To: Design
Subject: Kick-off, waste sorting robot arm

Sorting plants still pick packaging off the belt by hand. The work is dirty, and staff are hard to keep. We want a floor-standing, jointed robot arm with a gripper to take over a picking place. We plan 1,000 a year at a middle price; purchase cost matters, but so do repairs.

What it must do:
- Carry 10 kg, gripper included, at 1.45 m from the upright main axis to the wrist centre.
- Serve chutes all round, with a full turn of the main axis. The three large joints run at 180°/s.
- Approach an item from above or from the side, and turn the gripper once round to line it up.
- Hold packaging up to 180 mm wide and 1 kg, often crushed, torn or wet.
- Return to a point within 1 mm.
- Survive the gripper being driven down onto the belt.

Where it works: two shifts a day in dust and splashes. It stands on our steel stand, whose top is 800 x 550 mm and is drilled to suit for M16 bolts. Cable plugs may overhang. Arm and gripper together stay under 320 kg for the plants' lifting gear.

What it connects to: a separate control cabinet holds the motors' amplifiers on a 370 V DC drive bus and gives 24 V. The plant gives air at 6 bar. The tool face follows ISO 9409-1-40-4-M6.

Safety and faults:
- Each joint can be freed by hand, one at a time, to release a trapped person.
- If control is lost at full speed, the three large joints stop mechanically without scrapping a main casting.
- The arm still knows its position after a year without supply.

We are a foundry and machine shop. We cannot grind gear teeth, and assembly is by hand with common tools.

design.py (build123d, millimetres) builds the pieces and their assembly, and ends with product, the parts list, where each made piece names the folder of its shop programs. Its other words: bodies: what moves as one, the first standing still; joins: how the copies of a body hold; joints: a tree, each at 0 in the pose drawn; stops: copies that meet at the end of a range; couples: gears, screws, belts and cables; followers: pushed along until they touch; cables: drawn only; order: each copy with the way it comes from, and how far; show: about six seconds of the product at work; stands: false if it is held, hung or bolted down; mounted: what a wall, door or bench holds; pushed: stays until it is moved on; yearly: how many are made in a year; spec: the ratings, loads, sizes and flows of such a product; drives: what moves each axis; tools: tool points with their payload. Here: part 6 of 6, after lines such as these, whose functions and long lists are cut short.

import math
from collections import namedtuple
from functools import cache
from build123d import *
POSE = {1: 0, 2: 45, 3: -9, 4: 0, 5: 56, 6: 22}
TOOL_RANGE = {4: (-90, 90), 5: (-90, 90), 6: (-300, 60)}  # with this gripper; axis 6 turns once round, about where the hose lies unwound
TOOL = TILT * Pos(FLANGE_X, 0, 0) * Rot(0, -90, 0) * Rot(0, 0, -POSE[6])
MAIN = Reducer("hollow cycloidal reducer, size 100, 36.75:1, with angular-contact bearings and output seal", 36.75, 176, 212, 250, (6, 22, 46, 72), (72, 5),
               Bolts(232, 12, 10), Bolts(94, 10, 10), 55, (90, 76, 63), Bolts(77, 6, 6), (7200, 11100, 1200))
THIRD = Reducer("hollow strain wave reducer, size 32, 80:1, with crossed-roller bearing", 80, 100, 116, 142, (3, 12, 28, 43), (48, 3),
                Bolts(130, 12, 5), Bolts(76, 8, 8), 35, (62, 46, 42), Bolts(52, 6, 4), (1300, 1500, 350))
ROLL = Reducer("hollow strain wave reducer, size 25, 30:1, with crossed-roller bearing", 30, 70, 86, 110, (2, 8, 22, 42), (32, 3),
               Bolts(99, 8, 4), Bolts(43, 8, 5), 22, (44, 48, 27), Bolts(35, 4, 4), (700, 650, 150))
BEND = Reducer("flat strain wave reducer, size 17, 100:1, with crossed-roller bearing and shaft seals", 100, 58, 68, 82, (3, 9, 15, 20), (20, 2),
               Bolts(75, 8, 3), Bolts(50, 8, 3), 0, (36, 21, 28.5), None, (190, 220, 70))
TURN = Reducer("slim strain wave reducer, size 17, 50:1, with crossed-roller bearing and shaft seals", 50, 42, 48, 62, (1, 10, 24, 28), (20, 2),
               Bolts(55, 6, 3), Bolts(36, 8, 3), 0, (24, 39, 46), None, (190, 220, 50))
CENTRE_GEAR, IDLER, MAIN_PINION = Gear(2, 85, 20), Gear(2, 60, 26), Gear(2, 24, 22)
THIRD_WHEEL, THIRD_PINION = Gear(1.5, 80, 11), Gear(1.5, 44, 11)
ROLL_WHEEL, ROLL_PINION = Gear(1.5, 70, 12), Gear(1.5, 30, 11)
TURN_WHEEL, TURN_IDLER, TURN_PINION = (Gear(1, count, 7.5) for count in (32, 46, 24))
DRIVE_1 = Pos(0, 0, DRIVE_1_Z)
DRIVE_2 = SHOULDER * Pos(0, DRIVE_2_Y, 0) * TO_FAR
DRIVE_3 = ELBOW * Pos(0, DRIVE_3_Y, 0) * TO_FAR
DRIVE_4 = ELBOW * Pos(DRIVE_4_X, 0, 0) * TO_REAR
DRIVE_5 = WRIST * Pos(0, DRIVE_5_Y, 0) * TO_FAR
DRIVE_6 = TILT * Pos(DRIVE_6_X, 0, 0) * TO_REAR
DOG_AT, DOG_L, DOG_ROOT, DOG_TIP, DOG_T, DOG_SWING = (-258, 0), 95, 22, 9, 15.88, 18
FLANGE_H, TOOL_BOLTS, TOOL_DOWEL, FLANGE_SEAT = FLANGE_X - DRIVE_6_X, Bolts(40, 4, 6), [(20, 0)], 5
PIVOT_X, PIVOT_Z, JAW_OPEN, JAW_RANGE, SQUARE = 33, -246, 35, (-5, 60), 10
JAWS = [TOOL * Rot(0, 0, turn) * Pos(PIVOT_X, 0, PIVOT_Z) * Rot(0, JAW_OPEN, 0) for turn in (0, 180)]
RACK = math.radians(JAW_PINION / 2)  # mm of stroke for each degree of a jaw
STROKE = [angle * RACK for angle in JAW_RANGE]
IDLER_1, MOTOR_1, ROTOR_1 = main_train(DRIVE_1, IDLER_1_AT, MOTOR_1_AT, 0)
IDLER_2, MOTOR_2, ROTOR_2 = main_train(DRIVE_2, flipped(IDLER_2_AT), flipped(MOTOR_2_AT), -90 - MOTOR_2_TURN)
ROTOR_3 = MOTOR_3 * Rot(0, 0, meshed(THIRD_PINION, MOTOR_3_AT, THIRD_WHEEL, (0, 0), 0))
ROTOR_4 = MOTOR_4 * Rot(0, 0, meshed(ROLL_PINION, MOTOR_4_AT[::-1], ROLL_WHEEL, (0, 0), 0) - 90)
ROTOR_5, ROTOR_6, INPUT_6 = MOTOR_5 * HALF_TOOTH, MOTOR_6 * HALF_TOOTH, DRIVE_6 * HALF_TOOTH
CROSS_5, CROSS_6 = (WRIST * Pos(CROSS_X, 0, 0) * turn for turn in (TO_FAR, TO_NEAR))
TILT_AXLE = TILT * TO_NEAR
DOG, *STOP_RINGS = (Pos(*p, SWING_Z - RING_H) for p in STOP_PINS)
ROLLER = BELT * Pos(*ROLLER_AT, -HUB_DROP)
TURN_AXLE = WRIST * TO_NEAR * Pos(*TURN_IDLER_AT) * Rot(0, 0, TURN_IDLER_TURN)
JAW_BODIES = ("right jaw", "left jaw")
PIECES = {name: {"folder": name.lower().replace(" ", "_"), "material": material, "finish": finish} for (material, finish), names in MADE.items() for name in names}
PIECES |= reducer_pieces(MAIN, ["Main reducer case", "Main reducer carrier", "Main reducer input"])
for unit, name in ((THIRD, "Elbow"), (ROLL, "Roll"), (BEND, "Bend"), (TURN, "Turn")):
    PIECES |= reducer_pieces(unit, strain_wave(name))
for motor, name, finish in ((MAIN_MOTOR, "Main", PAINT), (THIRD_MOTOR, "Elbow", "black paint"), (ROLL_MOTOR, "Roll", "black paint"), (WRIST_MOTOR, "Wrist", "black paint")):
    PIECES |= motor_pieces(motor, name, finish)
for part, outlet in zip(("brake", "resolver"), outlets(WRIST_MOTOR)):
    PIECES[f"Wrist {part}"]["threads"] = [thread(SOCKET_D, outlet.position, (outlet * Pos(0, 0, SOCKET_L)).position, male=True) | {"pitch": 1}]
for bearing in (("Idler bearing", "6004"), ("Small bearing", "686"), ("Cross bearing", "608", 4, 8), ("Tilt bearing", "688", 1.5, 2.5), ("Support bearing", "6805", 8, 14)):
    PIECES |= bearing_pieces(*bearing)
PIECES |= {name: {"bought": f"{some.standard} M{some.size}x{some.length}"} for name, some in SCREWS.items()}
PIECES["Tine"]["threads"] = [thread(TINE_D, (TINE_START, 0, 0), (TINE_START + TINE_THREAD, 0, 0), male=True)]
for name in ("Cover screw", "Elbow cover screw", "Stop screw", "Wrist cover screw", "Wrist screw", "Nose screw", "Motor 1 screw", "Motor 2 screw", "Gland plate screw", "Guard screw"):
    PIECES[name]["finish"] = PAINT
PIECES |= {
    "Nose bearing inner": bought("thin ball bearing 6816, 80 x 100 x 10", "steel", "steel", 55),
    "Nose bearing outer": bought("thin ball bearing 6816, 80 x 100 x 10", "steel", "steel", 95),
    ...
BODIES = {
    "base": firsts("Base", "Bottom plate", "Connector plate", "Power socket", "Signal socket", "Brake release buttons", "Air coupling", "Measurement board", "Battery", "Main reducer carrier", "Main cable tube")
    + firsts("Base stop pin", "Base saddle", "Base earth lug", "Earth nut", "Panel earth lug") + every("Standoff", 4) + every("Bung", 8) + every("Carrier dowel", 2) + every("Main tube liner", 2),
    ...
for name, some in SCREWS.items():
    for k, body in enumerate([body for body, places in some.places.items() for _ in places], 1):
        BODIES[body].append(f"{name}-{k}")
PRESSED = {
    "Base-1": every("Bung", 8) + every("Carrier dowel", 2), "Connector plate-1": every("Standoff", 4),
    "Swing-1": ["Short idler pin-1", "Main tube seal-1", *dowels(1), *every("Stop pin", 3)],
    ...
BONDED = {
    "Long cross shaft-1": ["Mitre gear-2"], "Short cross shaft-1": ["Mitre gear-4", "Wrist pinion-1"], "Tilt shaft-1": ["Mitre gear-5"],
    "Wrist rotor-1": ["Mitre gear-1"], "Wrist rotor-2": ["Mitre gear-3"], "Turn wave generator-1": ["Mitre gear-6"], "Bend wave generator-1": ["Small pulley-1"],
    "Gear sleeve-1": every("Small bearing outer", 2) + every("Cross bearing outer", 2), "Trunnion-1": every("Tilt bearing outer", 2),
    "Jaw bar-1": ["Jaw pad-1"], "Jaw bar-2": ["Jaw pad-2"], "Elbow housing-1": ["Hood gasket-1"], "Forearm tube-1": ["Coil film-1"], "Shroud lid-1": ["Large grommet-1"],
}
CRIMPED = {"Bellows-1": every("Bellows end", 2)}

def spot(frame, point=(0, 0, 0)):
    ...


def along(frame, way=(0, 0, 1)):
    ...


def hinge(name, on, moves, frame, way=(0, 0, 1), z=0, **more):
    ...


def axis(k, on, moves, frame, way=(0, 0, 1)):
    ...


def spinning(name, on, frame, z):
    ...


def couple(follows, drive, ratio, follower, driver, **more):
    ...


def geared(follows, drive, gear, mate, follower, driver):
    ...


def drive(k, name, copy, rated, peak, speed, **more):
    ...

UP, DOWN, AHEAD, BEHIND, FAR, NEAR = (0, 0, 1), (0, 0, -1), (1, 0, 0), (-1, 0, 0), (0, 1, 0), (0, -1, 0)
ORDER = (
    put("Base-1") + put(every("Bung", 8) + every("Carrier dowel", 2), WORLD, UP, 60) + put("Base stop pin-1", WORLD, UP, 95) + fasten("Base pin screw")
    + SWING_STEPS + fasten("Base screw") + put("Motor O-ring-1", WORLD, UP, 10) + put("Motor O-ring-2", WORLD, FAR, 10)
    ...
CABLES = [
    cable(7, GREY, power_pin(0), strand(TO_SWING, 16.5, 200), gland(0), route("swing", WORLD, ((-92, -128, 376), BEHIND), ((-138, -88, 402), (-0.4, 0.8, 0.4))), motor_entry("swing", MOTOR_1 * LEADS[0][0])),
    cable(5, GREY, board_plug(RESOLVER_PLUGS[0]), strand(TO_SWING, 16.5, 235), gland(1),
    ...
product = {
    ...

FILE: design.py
    "pieces": PIECES,
    "bodies": BODIES,
    "joins": [[copy, holder, how] for how, table in (("press", PRESSED), ("glue", BONDED), ("crimp", CRIMPED)) for holder, some in table.items() for copy in some],
    # The ranges are the bare arm's, and the controller keeps them. Axes 1, 2, 3 and 5 have buffered stops just beyond; axes 4 and 6 turn more than once round.
    # The gripper's entry under "tools" narrows them, for jogging too: axis 5 for the bellows plate, and axes 4 and 6
    # for the hose. The cell's program keeps the fingers off the shoulder.
    "joints": [
        axis(1, "base", "swing", DRIVE_1), axis(2, "swing", "lower arm", DRIVE_2), axis(3, "lower arm", "elbow", DRIVE_3),
        axis(4, "elbow", "forearm", DRIVE_4, DOWN), axis(5, "forearm", "tilt", DRIVE_5), axis(6, "tilt", "tool", DRIVE_6, DOWN),
        hinge("stop dog", "swing", "stop dog", DOG, z=DOG_T / 2, range=[-DOG_SWING, DOG_SWING], holds_by=["Friction washer-1", "Stop dog-1"]),
        {"name": "grip", "type": "slide", "on": "tool", "moves": "piston", "at": spot(TOOL, (0, 0, PIVOT_Z)), "axis": along(TOOL), "range": STROKE},
        *(hinge(name, "tool", name, jaw, FAR, range=list(JAW_RANGE)) for name, jaw in zip(JAW_BODIES, JAWS)),
        spinning("input 1", "swing", DRIVE_1, 40), spinning("idler 1", "swing", IDLER_1, 87), spinning("rotor 1", "swing", ROTOR_1, 10),
        spinning("input 2", "swing", DRIVE_2, 40), spinning("idler 2", "swing", IDLER_2, 87), spinning("rotor 2", "swing", ROTOR_2, 10),
        spinning("input 3", "elbow", DRIVE_3, 25), spinning("rotor 3", "elbow", ROTOR_3, 10),
        spinning("input 4", "elbow", DRIVE_4, 25), spinning("rotor 4", "elbow", ROTOR_4, 10),
        spinning("input 5", "forearm", DRIVE_5, 14), spinning("cross shaft 5", "forearm", CROSS_5, 20), spinning("rotor 5", "forearm", ROTOR_5, 5),
        spinning("input 6", "tilt", DRIVE_6, 18), spinning("tilt shaft", "tilt", TILT_AXLE, 29), spinning("cross shaft 6", "forearm", CROSS_6, 20), spinning("rotor 6", "forearm", ROTOR_6, 5),
        spinning("roller 5", "forearm", ROLLER, 6), spinning("idler 6", "forearm", TURN_AXLE, 47),
    ],
    "stops": [{"joint": "stop dog", "at": way * DOG_SWING, "between": ["Stop dog-1", f"Buffer ring-{k}"]} for k, way in ((1, 1), (2, -1))],
    "followers": [{"joint": "stop dog", "between": ["Stop dog-1", "Base stop pin-1"], "pushed": True}],
    "couples": [
        *(some for k, way in ((1, -1), (2, 1)) for some in (
            couple(f"input {k}", f"axis {k}", way * MAIN.ratio, f"Main reducer input-{k}", f"Main reducer carrier-{k}", unit=True),
            geared(f"idler {k}", f"input {k}", IDLER, CENTRE_GEAR, f"Idler-{k}", f"Centre gear-{k}"),
            geared(f"rotor {k}", f"idler {k}", MAIN_PINION, IDLER, f"Main pinion-{k}", f"Idler-{k}"))),
        couple("input 3", "axis 3", THIRD.ratio, "Elbow wave generator-1", "Elbow reducer output-1", unit=True),
        geared("rotor 3", "input 3", THIRD_PINION, THIRD_WHEEL, "Elbow pinion-1", "Elbow wheel-1"),
        couple("input 4", "axis 4", ROLL.ratio, "Roll wave generator-1", "Roll reducer output-1", unit=True),
        geared("rotor 4", "input 4", ROLL_PINION, ROLL_WHEEL, "Roll pinion-1", "Roll wheel-1"),
        couple("input 5", "axis 5", -BEND.ratio, "Bend wave generator-1", "Bend reducer output-1", unit=True),
        {"follows": "cross shaft 5", "drive": "input 5", "between": ["Large pulley-1", "Small pulley-1"], "belt": "Belt-1"},
        {"follows": "roller 5", "drive": "cross shaft 5", "between": ["Tensioner roller-1", "Large pulley-1"], "belt": "Belt-1", "crossed": True},
        couple("rotor 5", "cross shaft 5", 1, "Mitre gear-1", "Mitre gear-2"),
        couple("input 6", "axis 6", TURN.ratio, "Turn wave generator-1", "Turn reducer output-1", unit=True),
        couple("tilt shaft", "input 6", 1, "Mitre gear-5", "Mitre gear-6"),
        # These gears also run when axis 5 turns, and the controller adds that to motor 6; here they follow axis 6 alone
        geared("idler 6", "tilt shaft", TURN_IDLER, TURN_WHEEL, "Wrist idler-1", "Wrist wheel-1"),
        geared("cross shaft 6", "idler 6", TURN_PINION, TURN_IDLER, "Wrist pinion-1", "Wrist idler-1"),
        couple("rotor 6", "cross shaft 6", 1, "Mitre gear-3", "Mitre gear-4"),
        *(couple(name, "grip", 1 / RACK, f"Jaw shaft-{k}", "Gripper piston-1", unit=True) for k, name in enumerate(JAW_BODIES, 1)),
    ],
    # Through ratios of 130, 130, 145, 70, 75 and 67 at 80 per cent, the motors give 625, 625, 279, 71, 29 and 26 N m.
    # The reducers bear a mean torque of 980, 980, 217, 38, 27 and 18 N m. Each rating is within both; peaks of axes 3 to 6 are the reducer's.
    "drives": [
        drive(1, "Main", 1, 620, 1850, 180), drive(2, "Main", 2, 620, 1850, 180), drive(3, "Elbow", 1, 190, 395, 185),
        drive(4, "Roll", 1, 36, 50, 385), drive(5, "Wrist", 1, 27, 37, 400), drive(6, "Wrist", 2, 11, 23, 460, **{"with": "axis 5"}),
        {"joint": "grip", "by": ["Gripper body-1", "Gripper piston-1"], "rated": 680, "peak": 750, "speed": 80, "brake": False},  # 6 bar
    ],
    "tools": [{"on": "Tool flange-1", "at": spot(TOOL), "payload_kg": 10, "limits": {f"axis {k}": [end - POSE[k] for end in ends] for k, ends in TOOL_RANGE.items()}}],
    "cables": CABLES,
    "order": ORDER,
    "show": [
        {"move": {"grip": 13}, "seconds": 0.4},
        {"move": {"axis 2": -28, "axis 3": -4, "axis 5": 32}, "seconds": 0.8},
        {"move": {"axis 1": 95, "axis 2": -22, "axis 3": -14, "axis 4": 30, "axis 5": 15, "axis 6": 35}, "seconds": 1.3},
        {"move": {"grip": -1}, "seconds": 0.3},
        {"move": {"axis 1": -15, "axis 2": -15, "axis 3": -5, "axis 4": 0, "axis 5": 20, "axis 6": -45}, "seconds": 1.4},
        {"move": {"axis 1": 0, "axis 2": 0, "axis 3": 0, "axis 5": 0, "axis 6": 0, "grip": 0}, "seconds": 1},
    ],
    "stands": False,
    "mounted": ["Base-1"],
    "spec": {
        "grams": 257000,  # 250 kg for the arm and an estimated 7 kg for the gripper, which counts against the payload
        "volts": 370,
        "mates": [["Tool flange-1", f"PCD {TOOL_BOLTS.circle}"]],
        "work": [{"drive": "grip", "by": "fluid", "out": "right jaw", "travel": JAW_RANGE[1] - JAW_RANGE[0], "newtons": 4500, "rated": 680}],
        "loads": [{"on": "Tool flange-1", "newtons": 100, "way": list(DOWN), "at": spot(TOOL)}],
    },
}
